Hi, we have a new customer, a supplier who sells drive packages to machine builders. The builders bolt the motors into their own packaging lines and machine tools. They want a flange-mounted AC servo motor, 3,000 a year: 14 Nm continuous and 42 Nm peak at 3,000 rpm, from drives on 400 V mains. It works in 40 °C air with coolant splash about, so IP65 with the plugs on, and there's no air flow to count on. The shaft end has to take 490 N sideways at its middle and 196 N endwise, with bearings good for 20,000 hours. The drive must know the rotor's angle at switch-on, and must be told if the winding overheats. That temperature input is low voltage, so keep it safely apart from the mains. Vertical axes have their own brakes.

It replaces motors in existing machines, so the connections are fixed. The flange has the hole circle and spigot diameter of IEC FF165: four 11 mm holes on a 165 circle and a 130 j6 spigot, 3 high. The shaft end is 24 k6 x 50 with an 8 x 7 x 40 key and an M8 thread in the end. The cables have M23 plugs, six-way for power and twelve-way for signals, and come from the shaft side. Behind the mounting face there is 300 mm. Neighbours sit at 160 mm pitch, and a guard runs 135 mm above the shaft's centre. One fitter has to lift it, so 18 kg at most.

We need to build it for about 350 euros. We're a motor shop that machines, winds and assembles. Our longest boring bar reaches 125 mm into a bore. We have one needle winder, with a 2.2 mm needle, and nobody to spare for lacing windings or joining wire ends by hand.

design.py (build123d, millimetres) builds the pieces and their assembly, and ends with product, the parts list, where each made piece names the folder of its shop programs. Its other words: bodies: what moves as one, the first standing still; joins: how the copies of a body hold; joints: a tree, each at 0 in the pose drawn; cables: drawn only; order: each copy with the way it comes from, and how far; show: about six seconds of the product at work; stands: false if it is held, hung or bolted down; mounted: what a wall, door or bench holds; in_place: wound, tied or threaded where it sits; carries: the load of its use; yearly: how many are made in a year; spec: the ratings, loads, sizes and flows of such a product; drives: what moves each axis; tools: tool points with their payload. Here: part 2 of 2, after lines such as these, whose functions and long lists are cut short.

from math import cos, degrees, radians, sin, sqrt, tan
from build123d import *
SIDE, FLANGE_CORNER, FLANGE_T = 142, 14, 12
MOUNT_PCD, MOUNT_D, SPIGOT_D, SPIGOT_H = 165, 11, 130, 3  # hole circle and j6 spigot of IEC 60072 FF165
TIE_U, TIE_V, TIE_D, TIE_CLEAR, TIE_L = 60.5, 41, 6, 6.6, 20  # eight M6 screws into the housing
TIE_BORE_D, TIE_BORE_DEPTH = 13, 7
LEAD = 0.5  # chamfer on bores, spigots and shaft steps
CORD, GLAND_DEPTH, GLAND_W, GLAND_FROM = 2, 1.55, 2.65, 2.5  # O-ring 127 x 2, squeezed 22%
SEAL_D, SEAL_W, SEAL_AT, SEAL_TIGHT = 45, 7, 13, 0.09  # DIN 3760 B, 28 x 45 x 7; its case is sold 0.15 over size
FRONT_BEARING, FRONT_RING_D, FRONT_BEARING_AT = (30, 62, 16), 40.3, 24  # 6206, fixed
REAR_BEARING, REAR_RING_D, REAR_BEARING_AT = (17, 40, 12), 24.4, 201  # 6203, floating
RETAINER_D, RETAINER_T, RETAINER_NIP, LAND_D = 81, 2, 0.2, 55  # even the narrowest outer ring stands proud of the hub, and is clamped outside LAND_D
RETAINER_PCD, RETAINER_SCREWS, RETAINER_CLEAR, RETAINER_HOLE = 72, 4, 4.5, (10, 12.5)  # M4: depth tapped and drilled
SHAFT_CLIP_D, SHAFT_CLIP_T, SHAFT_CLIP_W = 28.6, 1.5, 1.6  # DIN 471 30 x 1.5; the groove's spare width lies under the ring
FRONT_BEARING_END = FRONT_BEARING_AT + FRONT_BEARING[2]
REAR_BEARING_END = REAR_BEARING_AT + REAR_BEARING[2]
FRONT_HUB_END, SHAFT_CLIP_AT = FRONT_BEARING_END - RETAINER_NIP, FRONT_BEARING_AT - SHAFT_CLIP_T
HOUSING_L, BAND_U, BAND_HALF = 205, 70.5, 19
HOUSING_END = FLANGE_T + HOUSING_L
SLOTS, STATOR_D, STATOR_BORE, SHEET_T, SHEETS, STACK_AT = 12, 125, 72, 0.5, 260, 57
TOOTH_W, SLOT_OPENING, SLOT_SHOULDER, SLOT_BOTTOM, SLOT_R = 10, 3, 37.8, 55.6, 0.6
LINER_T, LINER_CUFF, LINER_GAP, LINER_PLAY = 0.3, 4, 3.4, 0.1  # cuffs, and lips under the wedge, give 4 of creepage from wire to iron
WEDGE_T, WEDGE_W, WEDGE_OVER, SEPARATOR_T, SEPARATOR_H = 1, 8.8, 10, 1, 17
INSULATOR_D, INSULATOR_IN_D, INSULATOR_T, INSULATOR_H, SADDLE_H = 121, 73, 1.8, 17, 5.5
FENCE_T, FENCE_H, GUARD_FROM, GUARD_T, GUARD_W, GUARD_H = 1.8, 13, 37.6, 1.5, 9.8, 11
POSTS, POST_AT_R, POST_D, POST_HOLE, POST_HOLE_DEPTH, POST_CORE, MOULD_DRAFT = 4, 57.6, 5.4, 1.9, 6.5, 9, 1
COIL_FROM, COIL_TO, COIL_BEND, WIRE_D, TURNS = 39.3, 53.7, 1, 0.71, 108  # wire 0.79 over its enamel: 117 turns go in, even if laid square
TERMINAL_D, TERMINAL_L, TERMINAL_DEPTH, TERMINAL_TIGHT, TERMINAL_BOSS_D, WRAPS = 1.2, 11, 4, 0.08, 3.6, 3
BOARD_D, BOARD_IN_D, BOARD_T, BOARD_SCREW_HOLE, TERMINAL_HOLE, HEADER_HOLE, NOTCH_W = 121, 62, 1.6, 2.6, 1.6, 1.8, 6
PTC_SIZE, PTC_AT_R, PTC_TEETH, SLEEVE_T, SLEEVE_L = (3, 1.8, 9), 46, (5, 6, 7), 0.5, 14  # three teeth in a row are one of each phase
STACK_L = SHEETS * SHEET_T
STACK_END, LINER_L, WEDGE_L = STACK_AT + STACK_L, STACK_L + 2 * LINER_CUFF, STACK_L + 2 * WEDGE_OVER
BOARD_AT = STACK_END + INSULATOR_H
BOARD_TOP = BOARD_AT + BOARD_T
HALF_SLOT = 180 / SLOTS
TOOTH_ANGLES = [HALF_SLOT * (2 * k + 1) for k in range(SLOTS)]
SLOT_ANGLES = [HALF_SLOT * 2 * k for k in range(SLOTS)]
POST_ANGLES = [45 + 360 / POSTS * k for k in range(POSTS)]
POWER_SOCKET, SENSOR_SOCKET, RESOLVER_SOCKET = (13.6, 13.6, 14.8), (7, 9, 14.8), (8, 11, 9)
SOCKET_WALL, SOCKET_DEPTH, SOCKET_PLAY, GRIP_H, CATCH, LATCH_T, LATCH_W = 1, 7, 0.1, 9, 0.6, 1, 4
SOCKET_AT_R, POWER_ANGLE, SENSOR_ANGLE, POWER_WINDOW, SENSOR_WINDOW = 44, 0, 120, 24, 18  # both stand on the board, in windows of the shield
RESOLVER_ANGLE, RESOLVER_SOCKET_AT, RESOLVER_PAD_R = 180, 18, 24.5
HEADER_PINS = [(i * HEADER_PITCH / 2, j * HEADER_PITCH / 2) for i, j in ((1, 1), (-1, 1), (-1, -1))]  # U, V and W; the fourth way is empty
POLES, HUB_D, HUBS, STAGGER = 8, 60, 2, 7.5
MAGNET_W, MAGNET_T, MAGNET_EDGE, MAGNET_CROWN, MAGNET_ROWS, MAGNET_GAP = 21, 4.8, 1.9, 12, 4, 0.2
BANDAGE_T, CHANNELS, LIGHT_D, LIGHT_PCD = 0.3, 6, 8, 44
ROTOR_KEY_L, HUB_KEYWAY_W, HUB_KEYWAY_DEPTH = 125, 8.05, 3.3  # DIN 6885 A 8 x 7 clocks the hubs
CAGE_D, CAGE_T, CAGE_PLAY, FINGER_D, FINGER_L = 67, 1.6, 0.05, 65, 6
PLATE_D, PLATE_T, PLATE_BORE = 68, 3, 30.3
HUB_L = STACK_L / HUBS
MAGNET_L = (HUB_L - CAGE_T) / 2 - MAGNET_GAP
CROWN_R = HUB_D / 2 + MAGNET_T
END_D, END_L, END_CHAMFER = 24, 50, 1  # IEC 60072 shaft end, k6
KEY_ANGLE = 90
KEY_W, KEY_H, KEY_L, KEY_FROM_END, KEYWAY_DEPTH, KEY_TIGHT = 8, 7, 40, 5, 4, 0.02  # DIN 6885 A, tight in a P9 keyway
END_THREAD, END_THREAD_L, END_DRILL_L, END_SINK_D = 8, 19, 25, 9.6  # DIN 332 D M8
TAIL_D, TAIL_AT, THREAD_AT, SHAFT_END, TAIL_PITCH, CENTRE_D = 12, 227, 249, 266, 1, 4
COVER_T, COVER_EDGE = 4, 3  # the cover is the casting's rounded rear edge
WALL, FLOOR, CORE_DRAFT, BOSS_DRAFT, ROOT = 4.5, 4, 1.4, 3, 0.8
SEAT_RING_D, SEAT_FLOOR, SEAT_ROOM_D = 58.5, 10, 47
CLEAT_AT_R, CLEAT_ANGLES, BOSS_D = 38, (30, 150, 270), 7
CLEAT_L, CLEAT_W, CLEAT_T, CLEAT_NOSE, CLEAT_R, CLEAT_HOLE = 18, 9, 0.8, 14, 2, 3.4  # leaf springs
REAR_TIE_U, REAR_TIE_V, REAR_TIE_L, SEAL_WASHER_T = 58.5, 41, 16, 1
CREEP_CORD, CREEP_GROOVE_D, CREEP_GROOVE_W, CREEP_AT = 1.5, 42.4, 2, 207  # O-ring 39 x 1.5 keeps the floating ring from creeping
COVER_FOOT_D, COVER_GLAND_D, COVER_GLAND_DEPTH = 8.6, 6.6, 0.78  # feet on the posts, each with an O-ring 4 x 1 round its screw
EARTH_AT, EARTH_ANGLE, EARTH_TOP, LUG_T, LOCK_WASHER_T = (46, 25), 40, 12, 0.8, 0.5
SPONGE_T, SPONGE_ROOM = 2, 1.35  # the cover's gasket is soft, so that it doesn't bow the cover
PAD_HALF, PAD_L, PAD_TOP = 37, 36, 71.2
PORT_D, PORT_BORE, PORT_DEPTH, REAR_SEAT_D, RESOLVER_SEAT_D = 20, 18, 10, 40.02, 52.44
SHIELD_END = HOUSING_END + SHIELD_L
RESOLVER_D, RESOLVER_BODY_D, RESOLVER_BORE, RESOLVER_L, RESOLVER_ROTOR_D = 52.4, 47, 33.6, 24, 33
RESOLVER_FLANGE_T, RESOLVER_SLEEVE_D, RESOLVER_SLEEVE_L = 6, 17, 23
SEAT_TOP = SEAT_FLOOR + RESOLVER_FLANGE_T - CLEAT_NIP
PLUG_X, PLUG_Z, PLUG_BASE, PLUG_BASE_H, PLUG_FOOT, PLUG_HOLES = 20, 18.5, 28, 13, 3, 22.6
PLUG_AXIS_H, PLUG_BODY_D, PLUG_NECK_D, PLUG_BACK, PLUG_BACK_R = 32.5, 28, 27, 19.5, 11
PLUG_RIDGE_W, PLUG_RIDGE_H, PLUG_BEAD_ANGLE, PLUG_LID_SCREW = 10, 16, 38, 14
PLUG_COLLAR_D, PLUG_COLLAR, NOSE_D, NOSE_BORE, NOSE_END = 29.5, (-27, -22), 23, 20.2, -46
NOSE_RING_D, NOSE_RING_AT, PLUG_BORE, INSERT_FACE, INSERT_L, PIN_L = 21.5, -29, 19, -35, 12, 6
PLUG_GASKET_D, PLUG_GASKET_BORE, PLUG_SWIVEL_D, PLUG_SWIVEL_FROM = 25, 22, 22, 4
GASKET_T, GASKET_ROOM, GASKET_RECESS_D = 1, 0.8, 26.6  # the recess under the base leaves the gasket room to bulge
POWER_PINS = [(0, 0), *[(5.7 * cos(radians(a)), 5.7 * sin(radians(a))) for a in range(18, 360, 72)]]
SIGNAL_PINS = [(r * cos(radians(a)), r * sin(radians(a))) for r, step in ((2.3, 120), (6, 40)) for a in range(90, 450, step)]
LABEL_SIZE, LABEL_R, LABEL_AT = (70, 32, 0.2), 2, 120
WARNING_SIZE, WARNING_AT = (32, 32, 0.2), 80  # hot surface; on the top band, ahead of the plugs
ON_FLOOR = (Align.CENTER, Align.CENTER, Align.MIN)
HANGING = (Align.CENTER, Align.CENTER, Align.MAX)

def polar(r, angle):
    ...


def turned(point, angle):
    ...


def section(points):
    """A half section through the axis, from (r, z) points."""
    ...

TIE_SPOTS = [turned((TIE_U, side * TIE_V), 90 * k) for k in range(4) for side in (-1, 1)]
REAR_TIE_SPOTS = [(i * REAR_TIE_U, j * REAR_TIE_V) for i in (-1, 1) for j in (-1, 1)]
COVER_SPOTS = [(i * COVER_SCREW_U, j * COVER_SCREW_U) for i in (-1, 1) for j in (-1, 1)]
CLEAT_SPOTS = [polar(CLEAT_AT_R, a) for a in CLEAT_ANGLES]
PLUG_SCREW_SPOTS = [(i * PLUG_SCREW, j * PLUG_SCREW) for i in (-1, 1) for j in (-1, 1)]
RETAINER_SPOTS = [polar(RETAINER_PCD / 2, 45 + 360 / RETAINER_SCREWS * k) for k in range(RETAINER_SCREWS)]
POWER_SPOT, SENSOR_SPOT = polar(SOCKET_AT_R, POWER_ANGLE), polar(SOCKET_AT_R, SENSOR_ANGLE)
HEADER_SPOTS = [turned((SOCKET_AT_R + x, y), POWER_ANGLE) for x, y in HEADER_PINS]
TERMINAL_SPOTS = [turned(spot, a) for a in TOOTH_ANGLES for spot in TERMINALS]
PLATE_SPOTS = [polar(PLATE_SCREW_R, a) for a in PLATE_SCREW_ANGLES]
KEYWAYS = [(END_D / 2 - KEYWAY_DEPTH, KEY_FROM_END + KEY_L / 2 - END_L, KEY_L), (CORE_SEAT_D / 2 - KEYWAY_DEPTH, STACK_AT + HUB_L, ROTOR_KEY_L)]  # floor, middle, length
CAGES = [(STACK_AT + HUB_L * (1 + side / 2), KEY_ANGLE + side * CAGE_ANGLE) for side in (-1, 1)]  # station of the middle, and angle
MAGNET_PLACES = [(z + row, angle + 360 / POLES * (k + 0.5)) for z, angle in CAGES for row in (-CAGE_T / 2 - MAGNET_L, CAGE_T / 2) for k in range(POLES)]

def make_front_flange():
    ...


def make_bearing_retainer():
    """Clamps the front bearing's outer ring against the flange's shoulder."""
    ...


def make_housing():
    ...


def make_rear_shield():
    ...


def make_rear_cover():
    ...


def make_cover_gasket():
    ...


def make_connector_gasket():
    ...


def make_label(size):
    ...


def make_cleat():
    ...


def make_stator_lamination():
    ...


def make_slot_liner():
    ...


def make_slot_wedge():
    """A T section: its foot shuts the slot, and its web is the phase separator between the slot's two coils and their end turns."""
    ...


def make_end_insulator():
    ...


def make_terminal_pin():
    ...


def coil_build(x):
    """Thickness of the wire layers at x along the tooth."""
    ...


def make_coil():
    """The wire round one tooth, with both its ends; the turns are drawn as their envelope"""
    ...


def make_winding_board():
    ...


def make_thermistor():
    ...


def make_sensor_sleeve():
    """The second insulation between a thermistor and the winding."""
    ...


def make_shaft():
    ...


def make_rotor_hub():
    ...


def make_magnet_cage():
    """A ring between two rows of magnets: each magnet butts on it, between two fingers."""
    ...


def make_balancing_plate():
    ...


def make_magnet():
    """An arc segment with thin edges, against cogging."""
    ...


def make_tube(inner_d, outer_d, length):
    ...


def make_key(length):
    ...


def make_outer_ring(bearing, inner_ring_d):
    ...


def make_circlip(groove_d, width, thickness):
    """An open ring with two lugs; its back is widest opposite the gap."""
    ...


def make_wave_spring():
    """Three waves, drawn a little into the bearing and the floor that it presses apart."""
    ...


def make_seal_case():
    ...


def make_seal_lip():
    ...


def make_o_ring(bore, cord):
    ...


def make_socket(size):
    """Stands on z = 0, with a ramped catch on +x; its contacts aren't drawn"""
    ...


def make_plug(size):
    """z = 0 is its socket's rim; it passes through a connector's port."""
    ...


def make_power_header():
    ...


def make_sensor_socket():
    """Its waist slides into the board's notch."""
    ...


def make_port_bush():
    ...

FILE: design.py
def make_resolver_stator():
    flange_t, bore = RESOLVER_FLANGE_T, RESOLVER_BORE / 2
    with BuildPart() as stator:
        revolve(section([(bore, 0), (RESOLVER_D / 2 - 0.3, 0), (RESOLVER_D / 2, 0.3), (RESOLVER_D / 2, flange_t), (RESOLVER_BODY_D / 2, flange_t),
                         (RESOLVER_BODY_D / 2, RESOLVER_L - 1), (RESOLVER_BODY_D / 2 - 1, RESOLVER_L), (bore, RESOLVER_L)]), Axis.Z)
        with Locations(Location((*polar(RESOLVER_PAD_R, RESOLVER_ANGLE), RESOLVER_SOCKET_AT), (0, 0, RESOLVER_ANGLE))):  # pad for its socket
            Box(3, RESOLVER_SOCKET[1], RESOLVER_SOCKET[0], align=(Align.MAX, Align.CENTER, Align.CENTER))
    return stator.part


def make_resolver_rotor():
    bore, sleeve, r = TAIL_D / 2 + 0.01, RESOLVER_SLEEVE_D / 2, RESOLVER_ROTOR_D / 2
    with BuildPart() as rotor:
        revolve(section([(bore, 0), (sleeve, 0), (sleeve, 2), (r, 2), (r, 11), (r - 3, 11), (r - 3, 14), (r, 14), (r, RESOLVER_SLEEVE_L - 2),
                         (sleeve, RESOLVER_SLEEVE_L - 2), (sleeve, RESOLVER_SLEEVE_L), (bore, RESOLVER_SLEEVE_L)]), Axis.Z)
    return rotor.part


def make_earth_lug():
    with BuildPart() as lug:
        with BuildSketch():
            Circle(4)
            with Locations((0, 5)):
                Rectangle(3.6, 6)
            Circle(2.15, mode=Mode.SUBTRACT)
        extrude(amount=LUG_T)
        with BuildSketch(Plane(origin=(0, 6, 2), z_dir=(0, 1, 0))):
            Circle(2)
            Circle(1.3, mode=Mode.SUBTRACT)
        extrude(amount=6)
    return lug.part


def make_connector_base():
    with BuildPart() as base:
        with BuildSketch():
            RectangleRounded(PLUG_BASE, PLUG_BASE, 2.5)
        extrude(amount=PLUG_BASE_H)
        chamfer(base.edges().group_by(Axis.Z)[-1], 1)
        with BuildSketch(Plane.XY.offset(PLUG_FOOT)):  # the corners are cut away for the screws
            with GridLocations(PLUG_HOLES + 3, PLUG_HOLES + 3, 2, 2):
                RectangleRounded(9.4, 9.4, 3.2)
        extrude(amount=PLUG_BASE_H, mode=Mode.SUBTRACT)
        revolve(section([(0, 0), (GASKET_RECESS_D / 2, 0), (GASKET_RECESS_D / 2, GASKET_ROOM), (PORT_BORE / 2, GASKET_ROOM), (PORT_BORE / 2, PLUG_SWIVEL_FROM),
                         (PLUG_SWIVEL_D / 2, PLUG_SWIVEL_FROM), (PLUG_SWIVEL_D / 2, PLUG_BASE_H), (0, PLUG_BASE_H)]), Axis.Z, mode=Mode.SUBTRACT)
        with Locations(*PLUG_SCREW_SPOTS):
            Cylinder(1.6, PLUG_FOOT, align=ON_FLOOR, mode=Mode.SUBTRACT)
    return base.part


def make_connector_elbow():
    """z = 0 is the underside of its base; the mouth faces -y."""
    along = Plane(origin=(0, 0, PLUG_AXIS_H), x_dir=(-1, 0, 0), z_dir=(0, 1, 0))
    axis, lid = Axis(along.origin, along.z_dir), PLUG_AXIS_H + PLUG_RIDGE_H
    body, neck, nose, collar, (front, back) = PLUG_BODY_D / 2, PLUG_NECK_D / 2, NOSE_D / 2, PLUG_COLLAR_D / 2, PLUG_COLLAR
    mouth = along * section([(0, NOSE_END), (nose - 0.5, NOSE_END), (nose, NOSE_END + 0.5), (nose, NOSE_RING_AT - 1), (NOSE_RING_D / 2, NOSE_RING_AT - 1),
                             (NOSE_RING_D / 2, NOSE_RING_AT + 1), (nose + 0.8, NOSE_RING_AT + 1), (nose + 0.8, front), (collar - 0.7, front), (collar, front + 0.7),
                             (collar, back), (0, back)])
    upright = section([(0, PLUG_SWIVEL_FROM), (PLUG_SWIVEL_D / 2, PLUG_SWIVEL_FROM), (PLUG_SWIVEL_D / 2, PLUG_BASE_H), (neck - 1.2, PLUG_BASE_H),
                       (neck - 1.2, PLUG_BASE_H + 1.5), (neck, PLUG_BASE_H + 2.5), (neck, PLUG_AXIS_H), (0, PLUG_AXIS_H)])
    room = along * section([(0, NOSE_END), (NOSE_BORE / 2, NOSE_END), (NOSE_BORE / 2, INSERT_FACE), (PLUG_BORE / 2, INSERT_FACE), (PLUG_BORE / 2, PLUG_BORE / 2), (0, PLUG_BORE / 2)])
    with BuildPart() as elbow:
        with BuildSketch(along.offset(back)):  # the barrel, with a flat-topped lid and a bead along each side
            Circle(body)
            Trapezoid(PLUG_RIDGE_W + 2 * PLUG_RIDGE_H * tan(radians(20)), PLUG_RIDGE_H, 70, align=(Align.CENTER, Align.MIN))
            with Locations(polar(body - 0.4, PLUG_BEAD_ANGLE), polar(body - 0.4, 180 - PLUG_BEAD_ANGLE)):
                Circle(1.1)
        extrude(amount=PLUG_BACK - back)
        with BuildSketch():  # rounded behind, seen from above
            with Locations((0, PLUG_BACK - PLUG_BODY_D - 0.2)):
                RectangleRounded(PLUG_BODY_D + 1, 2 * PLUG_BODY_D, PLUG_BACK_R)
        extrude(amount=lid, mode=Mode.INTERSECT)
        with BuildSketch(Plane.YZ):  # it slopes in toward the neck
            Polygon((PLUG_BACK, PLUG_AXIS_H - 2), (PLUG_BACK - body, PLUG_AXIS_H - 2 - body), (PLUG_BACK, PLUG_AXIS_H - 2 - body), align=None)
        extrude(amount=PLUG_BODY_D, both=True, mode=Mode.SUBTRACT)
        revolve(upright, Axis.Z)
        revolve(mouth, axis)
        with BuildSketch(along.offset(NOSE_END)):  # flats of the quick lock, whose thread is left plain
            with PolarLocations(nose + 0.4, 3, 0):
                Rectangle(2, NOSE_D / 2)
        extrude(amount=NOSE_RING_AT - NOSE_END - 3, mode=Mode.SUBTRACT)
        with Locations((0, PLUG_LID_SCREW, lid - 1)):
            Cylinder(3.2, 2, align=ON_FLOOR)
        with BuildSketch(Plane.XY.offset(lid + 1)):
            with Locations((0, PLUG_LID_SCREW)):
                RegularPolygon(1.5, 6)
        extrude(amount=-1.5, mode=Mode.SUBTRACT)
        revolve(room, axis, mode=Mode.SUBTRACT)
        Cylinder(PORT_BORE / 2, PLUG_AXIS_H, align=ON_FLOOR, mode=Mode.SUBTRACT)
    return elbow.part


def make_insert(pins, pin_d):
    """Face on z = 0, with the coding rib on +y."""
    with BuildPart() as insert:
        Cylinder(PLUG_BORE / 2, INSERT_L, align=HANGING)
        with BuildSketch():
            Circle(PLUG_BORE / 2)
            Circle(PLUG_BORE / 2 - 1, mode=Mode.SUBTRACT)
            with Locations((0, PLUG_BORE / 2 - 1)):
                Rectangle(2, 1.6)
        extrude(amount=3)
        with Locations(*pins):
            Cylinder(pin_d / 2, INSERT_L, align=HANGING, mode=Mode.SUBTRACT)
    return insert.part


def make_pin(d):
    with BuildPart() as pin:
        revolve(section([(0, -INSERT_L), (d / 2, -INSERT_L), (d / 2, PIN_L - d / 2), (d / 5, PIN_L), (0, PIN_L)]), Axis.Z)
    return pin.part


def make_cap_screw(d, length, head_d, key):
    with BuildPart() as screw:
        Cylinder(head_d / 2, d, align=ON_FLOOR)
        chamfer(screw.edges().sort_by(Axis.Z)[-1], d / 12)
        Cylinder(d / 2, length, align=HANGING)
        chamfer(screw.edges().sort_by(Axis.Z)[0], d / 10)
        with BuildSketch(Plane.XY.offset(d)):
            RegularPolygon(key / 2, 6, major_radius=False)
        extrude(amount=-0.55 * d, mode=Mode.SUBTRACT)
    return screw.part


def make_retainer_screw():
    with BuildPart() as screw:
        revolve(section([(0, 2.2), (1.55, 2.2), (3.45, 0.9), (3.8, 0.35), (3.8, 0), (2, 0), (2, -9.5), (1.55, -10), (0, -10)]), Axis.Z)
        with BuildSketch(Plane.XY.offset(2.2)):
            RegularPolygon(1.25, 6, major_radius=False)
        extrude(amount=-1.4, mode=Mode.SUBTRACT)
    return screw.part


def make_cover_screw():
    with BuildPart() as screw:
        revolve(section([(0, 0), (4.48, 0), (2, -2.48), (2, -11.6), (1.6, -12), (0, -12)]), Axis.Z)
        with BuildSketch():
            RegularPolygon(1.25, 6, major_radius=False)
        extrude(amount=-1.8, mode=Mode.SUBTRACT)
    return screw.part


def make_board_screw():
    with BuildPart() as screw:
        revolve(section([(0, 1.8), (1.4, 1.8), (2.1, 1.1), (2.1, 0), (1.1, 0), (1.1, -4.7), (0.2, -6.5), (0, -6.5)]), Axis.Z)
        with BuildSketch(Plane.XY.offset(1.8)):
            Rectangle(2.2, 0.5)
            Rectangle(0.5, 2.2)
        extrude(amount=-1, mode=Mode.SUBTRACT)
    return screw.part


def make_lock_nut():
    bore = TAIL_D / 2
    with BuildPart() as nut:
        with BuildSketch():
            RegularPolygon(9, 6, major_radius=False)
        extrude(amount=14.4)
        revolve(section([(bore, 0), (9, 0), (10.5, 1.2), (10.5, 9.6), (9, 10.8), (8.45, 10.8), (8.45, 13.2), (7.2, 14.4), (bore, 14.4)]), Axis.Z, mode=Mode.INTERSECT)
    return nut.part


# ---------------------------------------------------------------- assembly

AXIS_H = SIDE / 2
MOTOR = Plane(origin=(0, 0, AXIS_H), x_dir=(-1, 0, 0), z_dir=(0, 1, 0)).location


def at(z, spot=(0, 0), angle=0, flip=False):
    """A place at station z; flip points the piece's z to the drive end."""
    return MOTOR * Location((*spot, z), (0, 0, angle)) * Location((0, 0, 0), (0, 180 * flip, 0))


def plug(side, x=0, y=0, z=0):
    """A place on a connector's base: side -1 is power, 1 is feedback."""
    return Location((side * PLUG_X + x, HOUSING_END + PLUG_Z + y, AXIS_H + PAD_TOP + z))


def insert_face(side, pin=(0, 0)):
    return plug(side, 0, INSERT_FACE, PLUG_AXIS_H) * Location((0, 0, 0), (90, 0, 0)) * Location(pin)


def on_end_turn(tooth):
    top = STACK_END + SADDLE_H + coil_build(PTC_AT_R)
    return at(top, polar(PTC_AT_R, TOOTH_ANGLES[tooth]), TOOTH_ANGLES[tooth]) * Location((0, 0, 0), (0, -HALF_SLOT, 0))


def on_key(floor, middle):
    return Location((0, middle, AXIS_H + floor), (0, 0, 90))


def rim(place, size):
    return place * Location((0, 0, size[2]))


POWER_PLACE, SENSOR_PLACE = at(BOARD_TOP, POWER_SPOT, POWER_ANGLE), at(BOARD_TOP, SENSOR_SPOT, SENSOR_ANGLE)
EARTH_PLACE = at(HOUSING_END + EARTH_TOP, EARTH_AT, EARTH_ANGLE)
RESOLVER_PLACE = at(HOUSING_END + SEAT_FLOOR + RESOLVER_SOCKET_AT, polar(RESOLVER_PAD_R, RESOLVER_ANGLE), RESOLVER_ANGLE + 180) * Location((0, 0, 0), (0, -90, 0))

if __name__ == "__main__":
    stator_sheet, insulator, liner, wedge, coil = make_stator_lamination(), make_end_insulator(), make_slot_liner(), make_slot_wedge(), make_coil()
    hub, magnet, plate, thermistor, cleat = make_rotor_hub(), make_magnet(), make_balancing_plate(), make_thermistor(), make_cleat()
    bush, plug_gasket, plug_base, elbow = make_port_bush(), make_connector_gasket(), make_connector_base(), make_connector_elbow()
    o_ring, nose_ring, shield_screw = make_o_ring(127, CORD), make_o_ring(21, 1.5), make_cap_screw(TIE_D, REAR_TIE_L, 10, 5)
    power_pin, signal_pin, screw_ring = make_pin(2), make_pin(1), make_o_ring(4, 1)
    m4, seal_washer = make_cap_screw(4, 8, 7, 3), make_tube(6.7, 10, SEAL_WASHER_T)
    m6, m3, cover_screw, board_screw = make_cap_screw(TIE_D, TIE_L, 10, 5), make_cap_screw(3, 8, 5.5, 2.5), make_cover_screw(), make_board_screw()
    cage, terminal, sleeve, retainer_screw = make_magnet_cage(), make_terminal_pin(), make_sensor_sleeve(), make_retainer_screw()
    gland = GLAND_FROM + GLAND_W / 2
    assembly = Compound(children=[
        at(0) * make_front_flange(),  # Front flange-1
        at(FLANGE_T) * make_housing(),  # Housing-1
        at(HOUSING_END) * make_rear_shield(),  # Rear shield-1
        at(SHIELD_END) * make_rear_cover(),  # Rear cover-1
        at(SHIELD_END + (SPONGE_ROOM - SPONGE_T) / 2) * make_cover_gasket(),  # Cover gasket-1
        *[at(z) * o_ring for z in (FLANGE_T + gland, HOUSING_END - gland)],  # O-ring
        *[at(TIE_BORE_DEPTH, spot, flip=True) * m6 for spot in TIE_SPOTS],  # Flange screw
        *[at(HOUSING_END + FLOOR, spot) * seal_washer for spot in REAR_TIE_SPOTS],  # Sealing washer
        *[at(HOUSING_END + FLOOR + SEAL_WASHER_T, spot) * shield_screw for spot in REAR_TIE_SPOTS],  # Shield screw
        *[at(SHIELD_END + COVER_GLAND_DEPTH / 2, spot) * screw_ring for spot in COVER_SPOTS],  # Screw O-ring
        *[at(SHIELD_END + COVER_T, spot) * cover_screw for spot in COVER_SPOTS],  # Cover screw
        Location((-BAND_U, LABEL_AT, AXIS_H), (90, -90, 0)) * make_label(LABEL_SIZE),  # Rating label-1
        Location((0, WARNING_AT, AXIS_H + BAND_U)) * make_label(WARNING_SIZE),  # Warning label-1
        *[at(STACK_AT + k * SHEET_T) * stator_sheet for k in range(SHEETS)],  # Stator lamination
        *[place * insulator for place in (at(STACK_AT, flip=True), at(STACK_END))],  # End insulator
        *[at(STACK_AT, angle=a) * liner for a in SLOT_ANGLES],  # Slot liner
        *[at(STACK_AT - WEDGE_OVER, polar(SLOT_SHOULDER + LINER_T, a), a) * wedge for a in SLOT_ANGLES],  # Slot wedge
        *[at(STACK_AT, angle=a) * coil for a in TOOTH_ANGLES],  # Coil
        *[at(STACK_END + FENCE_H - TERMINAL_DEPTH, spot) * terminal for spot in TERMINAL_SPOTS],  # Terminal pin
        *[on_end_turn(tooth) * sleeve for tooth in PTC_TEETH],  # Sensor sleeve
        *[on_end_turn(tooth) * thermistor for tooth in PTC_TEETH],  # Thermistor
        at(BOARD_AT) * make_winding_board(),  # Winding board-1
        *[at(BOARD_TOP, polar(POST_AT_R, a)) * board_screw for a in POST_ANGLES],  # Board screw
        POWER_PLACE * make_power_header(),  # Power header-1
        rim(POWER_PLACE, POWER_SOCKET) * make_plug(POWER_SOCKET),  # Power plug-1
        SENSOR_PLACE * make_sensor_socket(),  # Sensor socket-1
        rim(SENSOR_PLACE, SENSOR_SOCKET) * make_plug(SENSOR_SOCKET),  # Sensor plug-1
        at(0) * make_shaft(),  # Shaft-1
        on_key(*KEYWAYS[0][:2]) * make_key(KEY_L),  # Key-1
        on_key(*KEYWAYS[1][:2]) * make_key(ROTOR_KEY_L),  # Rotor key-1
        *[at(z, angle=KEY_ANGLE) * plate for z in (STACK_AT - PLATE_T, STACK_END)],  # Balancing plate
        *[at(STACK_AT + HUB_L, angle=side * KEY_ANGLE, flip=side < 0) * hub for side in (-1, 1)],  # Rotor hub
        *[at(z, turned(spot, KEY_ANGLE), flip=z < STACK_AT) * m4 for z in (STACK_AT - PLATE_T, STACK_END + PLATE_T) for spot in PLATE_SPOTS],  # Plate screw
        *[at(z - CAGE_T / 2, angle=a) * cage for z, a in CAGES],  # Magnet cage
        *[at(z, angle=a) * magnet for z, a in MAGNET_PLACES],  # Magnet
        at(STACK_AT) * make_tube(2 * CROWN_R, 2 * (CROWN_R + BANDAGE_T), STACK_L),  # Rotor bandage-1
        at(FRONT_BEARING_AT) * make_tube(FRONT_BEARING[0], FRONT_RING_D, FRONT_BEARING[2]),  # Front bearing inner ring-1
        at(FRONT_BEARING_AT) * make_outer_ring(FRONT_BEARING, FRONT_RING_D),  # Front bearing outer ring-1
        at(REAR_BEARING_AT) * make_tube(REAR_BEARING[0], REAR_RING_D, REAR_BEARING[2]),  # Rear bearing inner ring-1
        at(REAR_BEARING_AT) * make_outer_ring(REAR_BEARING, REAR_RING_D),  # Rear bearing outer ring-1
        at(FRONT_BEARING_END) * make_bearing_retainer(),  # Bearing retainer-1
        *[at(FRONT_BEARING_END + RETAINER_T, spot) * retainer_screw for spot in RETAINER_SPOTS],  # Retainer screw
        at(SHAFT_CLIP_AT) * make_circlip(SHAFT_CLIP_D, 3.5, SHAFT_CLIP_T),  # Shaft circlip-1
        at(REAR_BEARING_END) * make_wave_spring(),  # Wave spring-1
        at(CREEP_AT) * make_o_ring(REAR_BEARING[1] - 1, CREEP_CORD),  # Bearing O-ring-1
        at(SEAL_AT) * make_seal_case(),  # Shaft seal case-1
        at(SEAL_AT) * make_seal_lip(),  # Shaft seal lip-1
        at(HOUSING_END + SEAT_FLOOR) * make_resolver_stator(),  # Resolver stator-1
        RESOLVER_PLACE * make_socket(RESOLVER_SOCKET),  # Resolver socket-1
        rim(RESOLVER_PLACE, RESOLVER_SOCKET) * make_plug(RESOLVER_SOCKET),  # Resolver plug-1
        at(TAIL_AT) * make_resolver_rotor(),  # Resolver rotor-1
        at(TAIL_AT + RESOLVER_SLEEVE_L) * make_lock_nut(),  # Resolver nut-1
        *[at(HOUSING_END + SEAT_TOP, polar(CLEAT_AT_R, a), a) * cleat for a in CLEAT_ANGLES],  # Resolver cleat
        *[at(HOUSING_END + SEAT_TOP + CLEAT_T, spot) * m3 for spot in CLEAT_SPOTS],  # Cleat screw
        EARTH_PLACE * make_earth_lug(),  # Earth lug-1
        at(HOUSING_END + EARTH_TOP + LUG_T, EARTH_AT) * make_tube(4.3, 8, LOCK_WASHER_T),  # Earth washer-1
        at(HOUSING_END + EARTH_TOP + LUG_T + LOCK_WASHER_T, EARTH_AT) * m4,  # Earth screw-1
        *[plug(side, z=(GASKET_ROOM - GASKET_T) / 2) * plug_gasket for side in (-1, 1)],  # Connector gasket
        *[plug(side) * bush for side in (-1, 1)],  # Port bush
        *[plug(side) * plug_base for side in (-1, 1)],  # Connector base
        plug(-1) * elbow,  # Power connector-1
        plug(1) * elbow,  # Feedback connector-1
        *[plug(side, 0, NOSE_RING_AT, PLUG_AXIS_H) * Rot(90, 0, 0) * nose_ring for side in (-1, 1)],  # Connector O-ring
        insert_face(-1) * make_insert(POWER_PINS, 2),  # Power insert-1
        insert_face(1) * make_insert(SIGNAL_PINS, 1),  # Feedback insert-1
        *[insert_face(-1, spot) * power_pin for spot in POWER_PINS],  # Power pin
        *[insert_face(1, spot) * signal_pin for spot in SIGNAL_PINS],  # Feedback pin
        *[plug(side, x, y, PLUG_FOOT) * m3 for side in (-1, 1) for x, y in PLUG_SCREW_SPOTS],  # Connector screw
    ])


def copies(name, count, first=1):
    return [f"{name}-{k}" for k in range(first, first + count)]


def made(folder, material, finish, **more):
    return {"folder": folder, "material": material, "finish": finish, **more}


def bought(name, material, finish, grams, **more):
    return {"bought": name, "material": material, "finish": finish, "grams": grams, **more}


POWER_PLUG = "angled rotatable receptacle M23x1, flange 28 with holes on 22.6, 6 power contacts 630 V 30 A"
SIGNAL_PLUG = "angled rotatable receptacle M23x1, flange 28 with holes on 22.6, 12 signal contacts 160 V 7 A"
NOSE_THREAD = [{"male": True, "d": NOSE_D, "pitch": 1, "from": [0, NOSE_END, PLUG_AXIS_H], "to": [0, NOSE_RING_AT - 3, PLUG_AXIS_H]}]
RESOLVER = "frameless resolver size 21, 1 pole pair, 7 V 10 kHz, ratio 0.5, with a 6-way socket"
SEAL = "radial shaft seal DIN 3760 B 28x45x7 FKM, metal case"
FRONT_BALL_BEARING = "deep-groove ball bearing 6206-2Z/C3, 30x62x16, polyurea grease for 160 C"
REAR_BALL_BEARING = "deep-groove ball bearing 6203-2Z/C3, 17x40x12, polyurea grease for 160 C"
MAGNETS = MAGNET_ROWS * POLES
STATOR_SHEETS, TERMINAL_PINS = copies("Stator lamination", SHEETS), copies("Terminal pin", len(TERMINAL_SPOTS))
FRONT, REAR, UP = [0, -1, 0], [0, 1, 0], [0, 0, 1]


def way(angle):
    """The outward direction at an angle of the motor's section."""
    return [-cos(radians(angle)), 0, sin(radians(angle))]


def put(names, source, travel):
    return {"put": [names] if isinstance(names, str) else names, "from": source, "travel": travel}


def point(spot, z):
    return [-spot[0], z, AXIS_H + spot[1]]


def to_pin(side, lane, pin):
    """The last stretch of a lead: up through the port and round the elbow to the back of its contact."""
    x, y = side * PLUG_X + lane[0], HOUSING_END + PLUG_Z + lane[1]
    back = [side * PLUG_X + pin[0], HOUSING_END + PLUG_Z + INSERT_FACE + INSERT_L, AXIS_H + PAD_TOP + PLUG_AXIS_H + pin[1]]
    return [["frame", [x, y, AXIS_H + PAD_TOP - 12], UP], ["frame", [x, y, back[2] - 12], UP],
            ["frame", [(x + 3 * back[0]) / 4, y - 13, back[2]], FRONT], ["frame", back, FRONT]]


def leaving(place, spot=(0, 0), z=0, sense=1):
    """A cable's point on a placed piece, with the way of the piece's z."""
    plane = Plane(place * Location((*spot, z)))
    return ["frame", [round(v, 2) for v in plane.origin], [round(sense * v, 3) for v in plane.z_dir]]


def phase_lead(k, colour):
    (x, y), (lane, pin) = HEADER_SPOTS[k], (((-3.5, 2), 3), ((0.5, 0), 0), ((3.5, 3), 1))[k]
    return {"d": 2.6, "finish": f"{colour} rubber", "through": [
        leaving(POWER_PLACE, HEADER_PINS[k], POWER_SOCKET[2] + GRIP_H),
        ["frame", point((x, 16), BOARD_TOP + POWER_SOCKET[2] + GRIP_H + 15 - y), UP], *to_pin(-1, lane, POWER_PINS[pin])]}


def resolver_lead(k, colour):
    row, column = k % 2 - 0.5, k // 2 - 1
    bow = (-RESOLVER_PAD_R - RESOLVER_SOCKET[2] - GRIP_H - 11 - 3 * column, 16)
    return {"d": 1, "finish": f"{colour} rubber", "through": [
        leaving(RESOLVER_PLACE, (3 * row, -3 * column), RESOLVER_SOCKET[2] + GRIP_H),
        ["frame", point(bow, HOUSING_END + SEAT_FLOOR + RESOLVER_SOCKET_AT + 3 * row), UP],
        *to_pin(1, (3 * column, 3 + 2 * row), SIGNAL_PINS[(5, 4, 0, 3, 10, 11)[k]])]}


def sensor_lead(k):
    across = 1.5 * (2 * k - 1)
    return {"d": 1.2, "finish": "blue rubber", "through": [
        leaving(SENSOR_PLACE, (0, -across), SENSOR_SOCKET[2] + GRIP_H),
        ["frame", point((SENSOR_SPOT[0] + across, SENSOR_SPOT[1] + 9), HOUSING_END + PLUG_Z + 2), UP], *to_pin(1, (-across, -3), SIGNAL_PINS[8 - k])]}


def thermistor_end(k, side, sense):
    """Where a lead meets thermistor k, on the side toward the next tooth (1) or the last (-1); sense 1 leaves it."""
    return leaving(on_end_turn(PTC_TEETH[k]) * Location((0, 0, SLEEVE_T + PTC_SIZE[1] / 2), (-90 * side, 0, 0)), z=PTC_SIZE[2] / 2, sense=sense)


def thermistor_chain():
    """From the socket through the three thermistors, and back over the guards."""
    foot, lying, last, inner = -BOARD_T - SOCKET_PLAY - SOCKET_WALL, STACK_END + GUARD_H + 0.7, TOOTH_ANGLES[PTC_TEETH[-1]], GUARD_FROM - 0.5
    over = lambda spot, angle, heading: ["frame", point(turned(spot, angle), lying), way(angle + heading)]
    bend = (PTC_AT_R - inner) / 2
    out = [leaving(SENSOR_PLACE, (1.2, 0), foot, -1), over((SOCKET_AT_R + 1.2, bend), SENSOR_ANGLE, 90), thermistor_end(0, -1, -1)]
    back = [thermistor_end(2, 1, 1), over((PTC_AT_R, SLEEVE_L / 2 + 3), last, 90), over((inner + bend, SLEEVE_L / 2 + 3 + bend), last, 180),
            over((inner, SLEEVE_L / 2 + 3), last, -90), *[over((inner, 0), a, -90) for a in TOOTH_ANGLES[PTC_TEETH[-1]:PTC_TEETH[0] - 1:-1]],
            over((SOCKET_AT_R - 1.2, bend), SENSOR_ANGLE, -90), leaving(SENSOR_PLACE, (-1.2, 0), foot)]
    links = [[thermistor_end(k, 1, 1), thermistor_end(k + 1, -1, -1)] for k in range(len(PTC_TEETH) - 1)]
    return [{"d": 1.2, "finish": "blue rubber", "through": run} for run in (out, *links, back)]


product = {
    "name": "AC servo motor, 142 mm flange, 14 Nm",
    "yearly": 3000,
    "pieces": {
        "Front flange": made("front_flange", "aluminium A356", "aluminium"),
        "Housing": made("housing", "aluminium 6063-T6", "#2e3033 paint"),
        "Rear shield": made("rear_shield", "aluminium A380", "aluminium"),
        "Rear cover": made("rear_cover", "aluminium A380", "aluminium"),
        "Cover gasket": made("cover_gasket", "foam", "black rubber"),  # closed-cell silicone sponge
        "Connector gasket": made("connector_gasket", "rubber FKM", "black rubber"),
        "Rating label": made("rating_label", "PET", "silver plastic"),
        "Warning label": made("warning_label", "PET", "yellow plastic"),  # printed with the hot-surface sign
        "Stator lamination": made("stator_lamination", "electrical steel M400-50A", "steel"),
        "Rotor hub": made("rotor_hub", "free-cutting steel 11SMnPb30", "steel"),
        "End insulator": made("end_insulator", "PPS-GF40", "#e8e2cf plastic"),
        "Slot liner": made("slot_liner", "aramid paper", "white plastic"),  # calendered, class H
        "Slot wedge": made("slot_wedge", "pultruded GRP", "white plastic"),  # glass and polyester, class F
        "Magnet cage": made("magnet_cage", "PPS-GF40", "#e8e2cf plastic"),
        "Bearing retainer": made("bearing_retainer", "steel DC01", "zinc steel"),
        "Winding board": made("winding_board", "FR4", "green plastic"),
        "Shaft": made("shaft", "steel C45", "steel", threads=[
            {"male": True, "d": TAIL_D, "pitch": TAIL_PITCH, "from": [0, 0, THREAD_AT], "to": [0, 0, SHAFT_END]}]),
        "Balancing plate": made("balancing_plate", "stainless steel 304", "stainless steel"),
        "Resolver cleat": made("resolver_cleat", "stainless spring steel 301", "stainless steel", flexible=True),
        "Coil": bought(f"enamelled copper winding wire {WIRE_D} mm, class H, {TURNS} turns", "copper", "copper", 126),  # the wire is bought, and wound here
        "Magnet": bought(f"magnet NdFeB N38UH, arc segment {MAGNET_W} x {MAGNET_T} x {MAGNET_L:.1f}, nickel plated", "NdFeB", "nickel", 21),
        "Rotor bandage": bought("glass banding tape 0.3 mm, resin-rich, class H", "glass fibre", "#c9b77a plastic", 16),
        "Thermistor": bought("bead of a triple PTC thermistor 155 C, DIN 44082, bead and leads insulated for 4 kV", "plastic", "blue plastic", 0.1),
        "Sensor sleeve": bought("glass-silicone sleeving, bore 2.5, wall 0.5, class H, 7 kV", "glass fibre", "white plastic", 0.1),
        "Terminal pin": bought(f"knurled solder pin {TERMINAL_D} x {TERMINAL_L}, tinned", "brass", "tin", 0.1),
        "Power header": bought("keyed board header, 4 ways, pitch 5.7, 600 V 30 A, 150 C", "PPS-GF40", "black plastic", 3),
        "Power plug": bought("keyed crimp plug with latch, 4 ways, pitch 5.7, 600 V 30 A, 150 C", "PA6-GF30 V0", "black plastic", 3),
        "Sensor socket": bought("keyed panel socket, 2 ways, pitch 3, 250 V 5 A, 150 C", "PPS-GF40", "white plastic", 1),
        "Sensor plug": bought("keyed crimp plug with latch, 2 ways, pitch 3, 250 V 5 A, 150 C", "PA6-GF30 V0", "white plastic", 0.8),
        "Resolver plug": bought("keyed crimp plug with latch, 6 ways, pitch 3, 250 V 5 A, 150 C", "PA6-GF30 V0", "white plastic", 1.5),
        "Key": bought("parallel key DIN 6885 A 8x7x40", "steel", "steel", 17),
        "Rotor key": bought("parallel key DIN 6885 A 8x7x125", "steel", "steel", 54),
        "Front bearing inner ring": bought(FRONT_BALL_BEARING, "steel", "steel", 65),
        "Front bearing outer ring": bought(FRONT_BALL_BEARING, "steel", "steel", 135),
        "Rear bearing inner ring": bought(REAR_BALL_BEARING, "steel", "steel", 20),
        "Rear bearing outer ring": bought(REAR_BALL_BEARING, "steel", "steel", 45),

        "Shaft circlip": bought("circlip DIN 471 30x1.5", "spring steel", "blackened steel", 3.3, flexible=True),
        "Wave spring": bought("wave spring washer 33x39x0.5 for bearing 6203, free height 4", "spring steel", "blackened steel", 1.4, flexible=True),
        "Shaft seal case": bought(SEAL, "steel", "steel", 12),
        "Shaft seal lip": bought(SEAL, "rubber FKM", "black rubber", 3),
        "O-ring": {"bought": "ORING 127x2", "material": "rubber FKM"},
        "Resolver stator": bought(RESOLVER, "steel", "steel", 150),
        "Resolver socket": bought(RESOLVER, "PPS-GF40", "white plastic", 1),
        "Resolver rotor": bought(RESOLVER, "steel", "steel", 90),
        "Resolver nut": {"bought": "ISO10511 M12x1"},
        "Port bush": bought(f"insulating cable bush for a {PORT_D} mm hole, bore {PORT_BORE}", "PA6-GF30", "black plastic", 0.6),
        "Earth lug": bought("ring terminal DIN 46234 M4, 1.5 mm2", "copper", "tin", 0.7),
        "Connector base": bought("flange 28 with holes on 22.6, of an angled M23 receptacle", "zinc", "chrome", 28),
        "Connector O-ring": {"bought": "ORING 21x1.5", "material": "rubber FKM"},
        "Bearing O-ring": {"bought": "ORING 39x1.5", "material": "rubber FKM"},
        "Screw O-ring": {"bought": "ORING 4x1", "material": "rubber FKM"},
        "Sealing washer": bought("bonded seal 6.7x10x1, steel with an FKM lip", "steel", "zinc steel", 0.3),  # drawn without its lip
        "Earth washer": bought("serrated lock washer DIN 6798 A 4.3", "spring steel", "zinc steel", 0.14),  # drawn pressed flat
        "Power connector": bought(POWER_PLUG, "zinc", "chrome", 110, threads=NOSE_THREAD),
        "Power insert": bought(POWER_PLUG, "PA6-GF30", "#3a2426 plastic", 5),
        "Power pin": bought(POWER_PLUG, "brass", "nickel", 0.5),
        "Feedback connector": bought(SIGNAL_PLUG, "zinc", "chrome", 110, threads=NOSE_THREAD),
        "Feedback insert": bought(SIGNAL_PLUG, "PBT-GF30", "white plastic", 5),
        "Feedback pin": bought(SIGNAL_PLUG, "brass", "nickel", 0.12),
        # The metric screws, all but the earth screw, are bought with a locking patch to DIN 267-27, which isn't drawn
        "Flange screw": {"bought": "ISO4762 M6x20", "finish": "blackened steel"},
        "Shield screw": {"bought": "ISO4762 M6x16"},
        "Cover screw": {"bought": "ISO10642 M4x12"},
        "Board screw": {"bought": "TAPPING 2.2x6.5"},
        "Cleat screw": {"bought": "ISO4762 M3x8"},
        "Connector screw": {"bought": "ISO4762 M3x8", "finish": "zinc steel"},
        "Retainer screw": {"bought": "ISO7380 M4x10"},
        "Plate screw": {"bought": "ISO4762 M4x8"},
        "Earth screw": {"bought": "ISO4762 M4x8", "finish": "zinc steel"},
    },
    "bodies": {
        "frame": ["Front flange-1"],
        "rotor": ["Shaft-1", "Key-1", "Rotor key-1", *copies("Balancing plate", 2), *copies("Rotor hub", HUBS), *copies("Magnet cage", HUBS),
                  *copies("Magnet", MAGNETS), "Rotor bandage-1", *copies("Plate screw", 6), "Front bearing inner ring-1", "Rear bearing inner ring-1",
                  "Shaft circlip-1", "Resolver rotor-1", "Resolver nut-1"],
    },
    "joins": [
        # The core is bonded by the varnish on its sheets, and shrunk into the housing; its last sheets lie in the bore's lead-in.
        *[[a, b, "glue"] for a, b in zip(STATOR_SHEETS, STATOR_SHEETS[1:])],
        *[[sheet, "Housing-1", "press"] for sheet in STATOR_SHEETS[:SHEETS - round(3 * LEAD / SHEET_T)]],
        # Impregnating resin bonds the insulation and the coils.
        ["End insulator-1", STATOR_SHEETS[0], "glue"], ["End insulator-2", STATOR_SHEETS[-1], "glue"],
        *[[f"{name}-{k}", f"Coil-{k}", "glue"] for name in ("Slot liner", "Slot wedge") for k in range(1, SLOTS + 1)],
        *[[name, "End insulator-2", "glue"] for name in copies("Coil", SLOTS)],
        *[[pin, "End insulator-2", "press"] for pin in TERMINAL_PINS],
        *[[pin, other, "solder"] for k, pin in enumerate(TERMINAL_PINS) for other in (f"Coil-{k // 2 + 1}", "Winding board-1")],
        ["Power header-1", "Winding board-1", "solder"], ["Sensor socket-1", "Winding board-1", "glue"],
        *[[f"Sensor sleeve-{k}", other, "glue"] for k, tooth in enumerate(PTC_TEETH, 1) for other in (f"Thermistor-{k}", f"Coil-{tooth + 1}")],
        ["Power plug-1", "Power header-1", "snap"], ["Sensor plug-1", "Sensor socket-1", "snap"], ["Resolver plug-1", "Resolver socket-1", "snap"],
        *[[f"Magnet cage-{k + 1}", f"Rotor hub-{k + 1}", "glue"] for k in range(HUBS)],
        *[[f"Magnet-{k + 1}", f"Rotor hub-{k * HUBS // MAGNETS + 1}", "glue"] for k in range(MAGNETS)],
        *[[name, "Rotor bandage-1", "glue"] for name in copies("Magnet", MAGNETS)],
        *[[name, "Shaft-1", "press"] for name in (*copies("Rotor hub", HUBS), "Front bearing inner ring-1", "Rear bearing inner ring-1", "Key-1", "Rotor key-1")],
        ["Shaft seal case-1", "Front flange-1", "press"],
        ["Rear bearing outer ring-1", "Bearing O-ring-1", "press"],  # the rubber grips it against turning, and lets it slide lengthwise
        # Each elbow is sold on its base, sealed and captive, and swivels through 270 degrees against friction; here it stands fixed
        ["Power connector-1", "Connector base-1", "press"], ["Feedback connector-1", "Connector base-2", "press"],
        ["Rating label-1", "Housing-1", "glue"], ["Warning label-1", "Housing-1", "glue"],
    ],
    "joints": [{"name": "shaft", "type": "hinge", "on": "frame", "moves": "rotor", "at": [0, 0, AXIS_H], "axis": FRONT}],
    "drives": [{"joint": "shaft", "by": ["Coil-1", "Magnet-1"], "rated": 14, "peak": 42, "speed": 18000, "brake": False}],
    "tools": [{"on": "Shaft-1", "at": [0, -END_L / 2, AXIS_H], "payload_kg": 50}],
    # Supply: an inverter on 400 V mains in its own cabinet, which holds the fuses, the current limit and the stop circuit; the cables end at the two connectors.
    # Rail U, V, W: 296 V generated at 3000 rpm; hot, 9.6 A for 14 Nm and 29.9 A at 355 V for 42 Nm;
    # power pins (30 A), three 1.5 mm2 leads, plug and header (30 A), winding board, terminal pins, four coils a phase, star point.
    # Earth: power pin, 1.5 mm2 lead, lug on the rear shield, and by bare joint faces and screws to housing and flange. The two brake pins are spare.
    # Resolver: 7 V 10 kHz 50 mA from the drive; a pair each for reference, sine and cosine, from its plug to the feedback pins; the pairs' twist isn't drawn
    # Thermistors: one on each phase, in series, 2.5 V 1 mA from the drive's temperature input, by socket and plug to the feedback pins.
    # Their own insulation and the sleeving, which also runs along their leads, are the two barriers to the mains winding that IEC 61800-5-1 asks.
    "cables": [
        *[phase_lead(k, colour) for k, colour in enumerate(("black", "brown", "grey"))],
        {"d": 2.6, "finish": "green rubber", "through": [leaving(EARTH_PLACE * Location((0, 12, 2), (-90, 0, 0))), *to_pin(-1, (-3, -2), POWER_PINS[4])]},
        *[resolver_lead(k, colour) for k, colour in enumerate(("white", "brown", "red", "black", "yellow", "grey"))],
        *[sensor_lead(k) for k in range(2)],
        *thermistor_chain(),
    ],
    "order": [
        *[{"group": f"sensor {k}", "steps": [{"put": [f"Sensor sleeve-{k}"]}, put(f"Thermistor-{k}", way(TOOTH_ANGLES[tooth] + 90), 15)]}
          for k, tooth in enumerate(PTC_TEETH, 1)],
        {"group": "board", "steps": [{"put": ["Winding board-1"]}, put("Power header-1", REAR, 10)]},
        {"group": "stator", "steps": [
            {"put": [STATOR_SHEETS[0]]},
            *[put(sheet, REAR, 5) for sheet in STATOR_SHEETS[1:]],
            put(copies("Slot liner", SLOTS), REAR, 160),
            put("End insulator-1", FRONT, 20), put("End insulator-2", REAR, 20), put(TERMINAL_PINS, REAR, 15),
            {"put": copies("Coil", SLOTS), "in_place": "wound"},
            put(copies("Slot wedge", SLOTS), REAR, 165),
            *[put(f"@sensor {k + 1}", REAR, 20) for k in range(len(PTC_TEETH))],
            put("@board", REAR, 20), put(copies("Board screw", POSTS), REAR, 15),
            put("Sensor socket-1", way(SENSOR_ANGLE + 180), 25)]},
        {"group": "front shield", "steps": [
            {"put": ["Front flange-1"]},
            put(["Front bearing outer ring-1", "Front bearing inner ring-1"], REAR, 30),
            put("Bearing retainer-1", REAR, 15), put(copies("Retainer screw", RETAINER_SCREWS), REAR, 15), put("O-ring-1", REAR, 35)]},
        *[{"group": f"hub {k}", "steps": [{"put": [f"Rotor hub-{k}"]}, put(f"Magnet cage-{k}", source, 45)]} for k, source in enumerate((FRONT, REAR), 1)],
        {"group": "rotor", "steps": [
            {"put": ["Shaft-1"]},
            put("Balancing plate-1", REAR, 220), put("Rotor key-1", UP, 15),
            *[put(f"@hub {k + 1}", REAR, 220) for k in range(HUBS)],
            put("Balancing plate-2", REAR, 85),
            put(copies("Plate screw", 3), FRONT, 15), put(copies("Plate screw", 3, 4), REAR, 15),
            *[put(f"Magnet-{k + 1}", way(a), 15) for k, (_, a) in enumerate(MAGNET_PLACES)],
            {"put": ["Rotor bandage-1"], "in_place": "wound"},
            # The rotor is cured, magnetised and balanced before its bearings go on.
            put(["Rear bearing inner ring-1", "Rear bearing outer ring-1"], REAR, 70),
            put("@front shield", FRONT, 100),
            put("Shaft circlip-1", FRONT, 80),
            put(["Shaft seal case-1", "Shaft seal lip-1"], FRONT, 80)]},
        {"group": "rear shield", "steps": [
            {"put": ["Rear shield-1"]},
            put("O-ring-2", FRONT, 35), put("Wave spring-1", FRONT, 35), put("Bearing O-ring-1", FRONT, 25)]},
        {"put": ["Housing-1"]},
        put("@stator", REAR, 185),  # into the housing warmed to 170 C, which leaves 0.2 of play
        put("@rear shield", REAR, 40), put(copies("Sealing washer", 4), REAR, 50), put(copies("Shield screw", 4), REAR, 70),
        # The rotor is lowered in upright, on a guide mandrel that is screwed on its tail and runs through the shield's throat, with a centre in its drive end.
        put("@rotor", FRONT, 270), put(copies("Flange screw", 8), FRONT, 35),
        put(["Resolver rotor-1", "Resolver stator-1", "Resolver socket-1"], REAR, 45), put("Resolver nut-1", REAR, 25),
        # With the cleats slack the resolver's stator turns all round, to set the commutation angle; here it stands as set
        put(copies("Resolver cleat", 3), REAR, 40), put(copies("Cleat screw", 3), REAR, 45),
        put(copies("Port bush", 2), UP, 15), put(copies("Connector gasket", 2), UP, 10),
        # A receptacle goes on whole, its leads' plugs and lug first through the port, and is swivelled aside for the key; here its base goes on first
        put(copies("Connector base", 2), UP, 20), put(copies("Connector screw", 8), UP, 25),
        put(["Power connector-1", "Power insert-1", *copies("Power pin", 6)], UP, 20),
        put(["Feedback connector-1", "Feedback insert-1", *copies("Feedback pin", 12)], UP, 60),
        put(copies("Connector O-ring", 2), FRONT, 25),
        put("Earth lug-1", REAR, 45), put("Earth washer-1", REAR, 45), put("Earth screw-1", REAR, 50),
        put(["Power plug-1", "Sensor plug-1"], REAR, 55),
        {"put": ["Resolver plug-1"], "path": [[8 * v for v in way(RESOLVER_ANGLE)], [0, 35, 0]]},
        put("Cover gasket-1", REAR, 10), put(copies("Screw O-ring", 4), REAR, 10), put("Rear cover-1", REAR, 15), put(copies("Cover screw", 4), REAR, 20),
        put("Key-1", UP, 15), put("Rating label-1", [-1, 0, 0], 10), put("Warning label-1", UP, 10),
    ],
    "show": [
        {"move": {"shaft": 90}, "seconds": 0.7}, {"move": {"shaft": 180}, "seconds": 0.7}, {"move": {"shaft": -90}, "seconds": 1.2},
        {"move": {"shaft": 990}, "seconds": 2.5, "steady": True}, {"move": {"shaft": 1080}, "seconds": 0.9},
    ],
    "carries": [{"on": ["Shaft-1"], "newtons": 490}],
    "spec": {
        "size": [SIDE, END_L + SHIELD_END + COVER_T, None],
        "grams": 16000,
        "volts": 400, "watts": 4400, "ip": 65,  # the inverter's mains, the power at the shaft, and with both plugs on
        "mates": [["Front flange-1", f"PCD {MOUNT_PCD}"], ["Shaft-1", f"M{END_THREAD}"], ["Power connector-1", f"M{NOSE_D}x1"], ["Feedback connector-1", f"M{NOSE_D}x1"]],
        "loads": [{"on": "Shaft-1", "newtons": 490, "way": [0, 0, -1], "at": [0, -END_L / 2, AXIS_H]},
                  {"on": "Shaft-1", "newtons": 196, "way": REAR, "at": [0, -END_L, AXIS_H]}, {"joint": "shaft", "newton_metres": 42}],
    },
    "stands": False,
    "mounted": ["Front flange-1"],
}
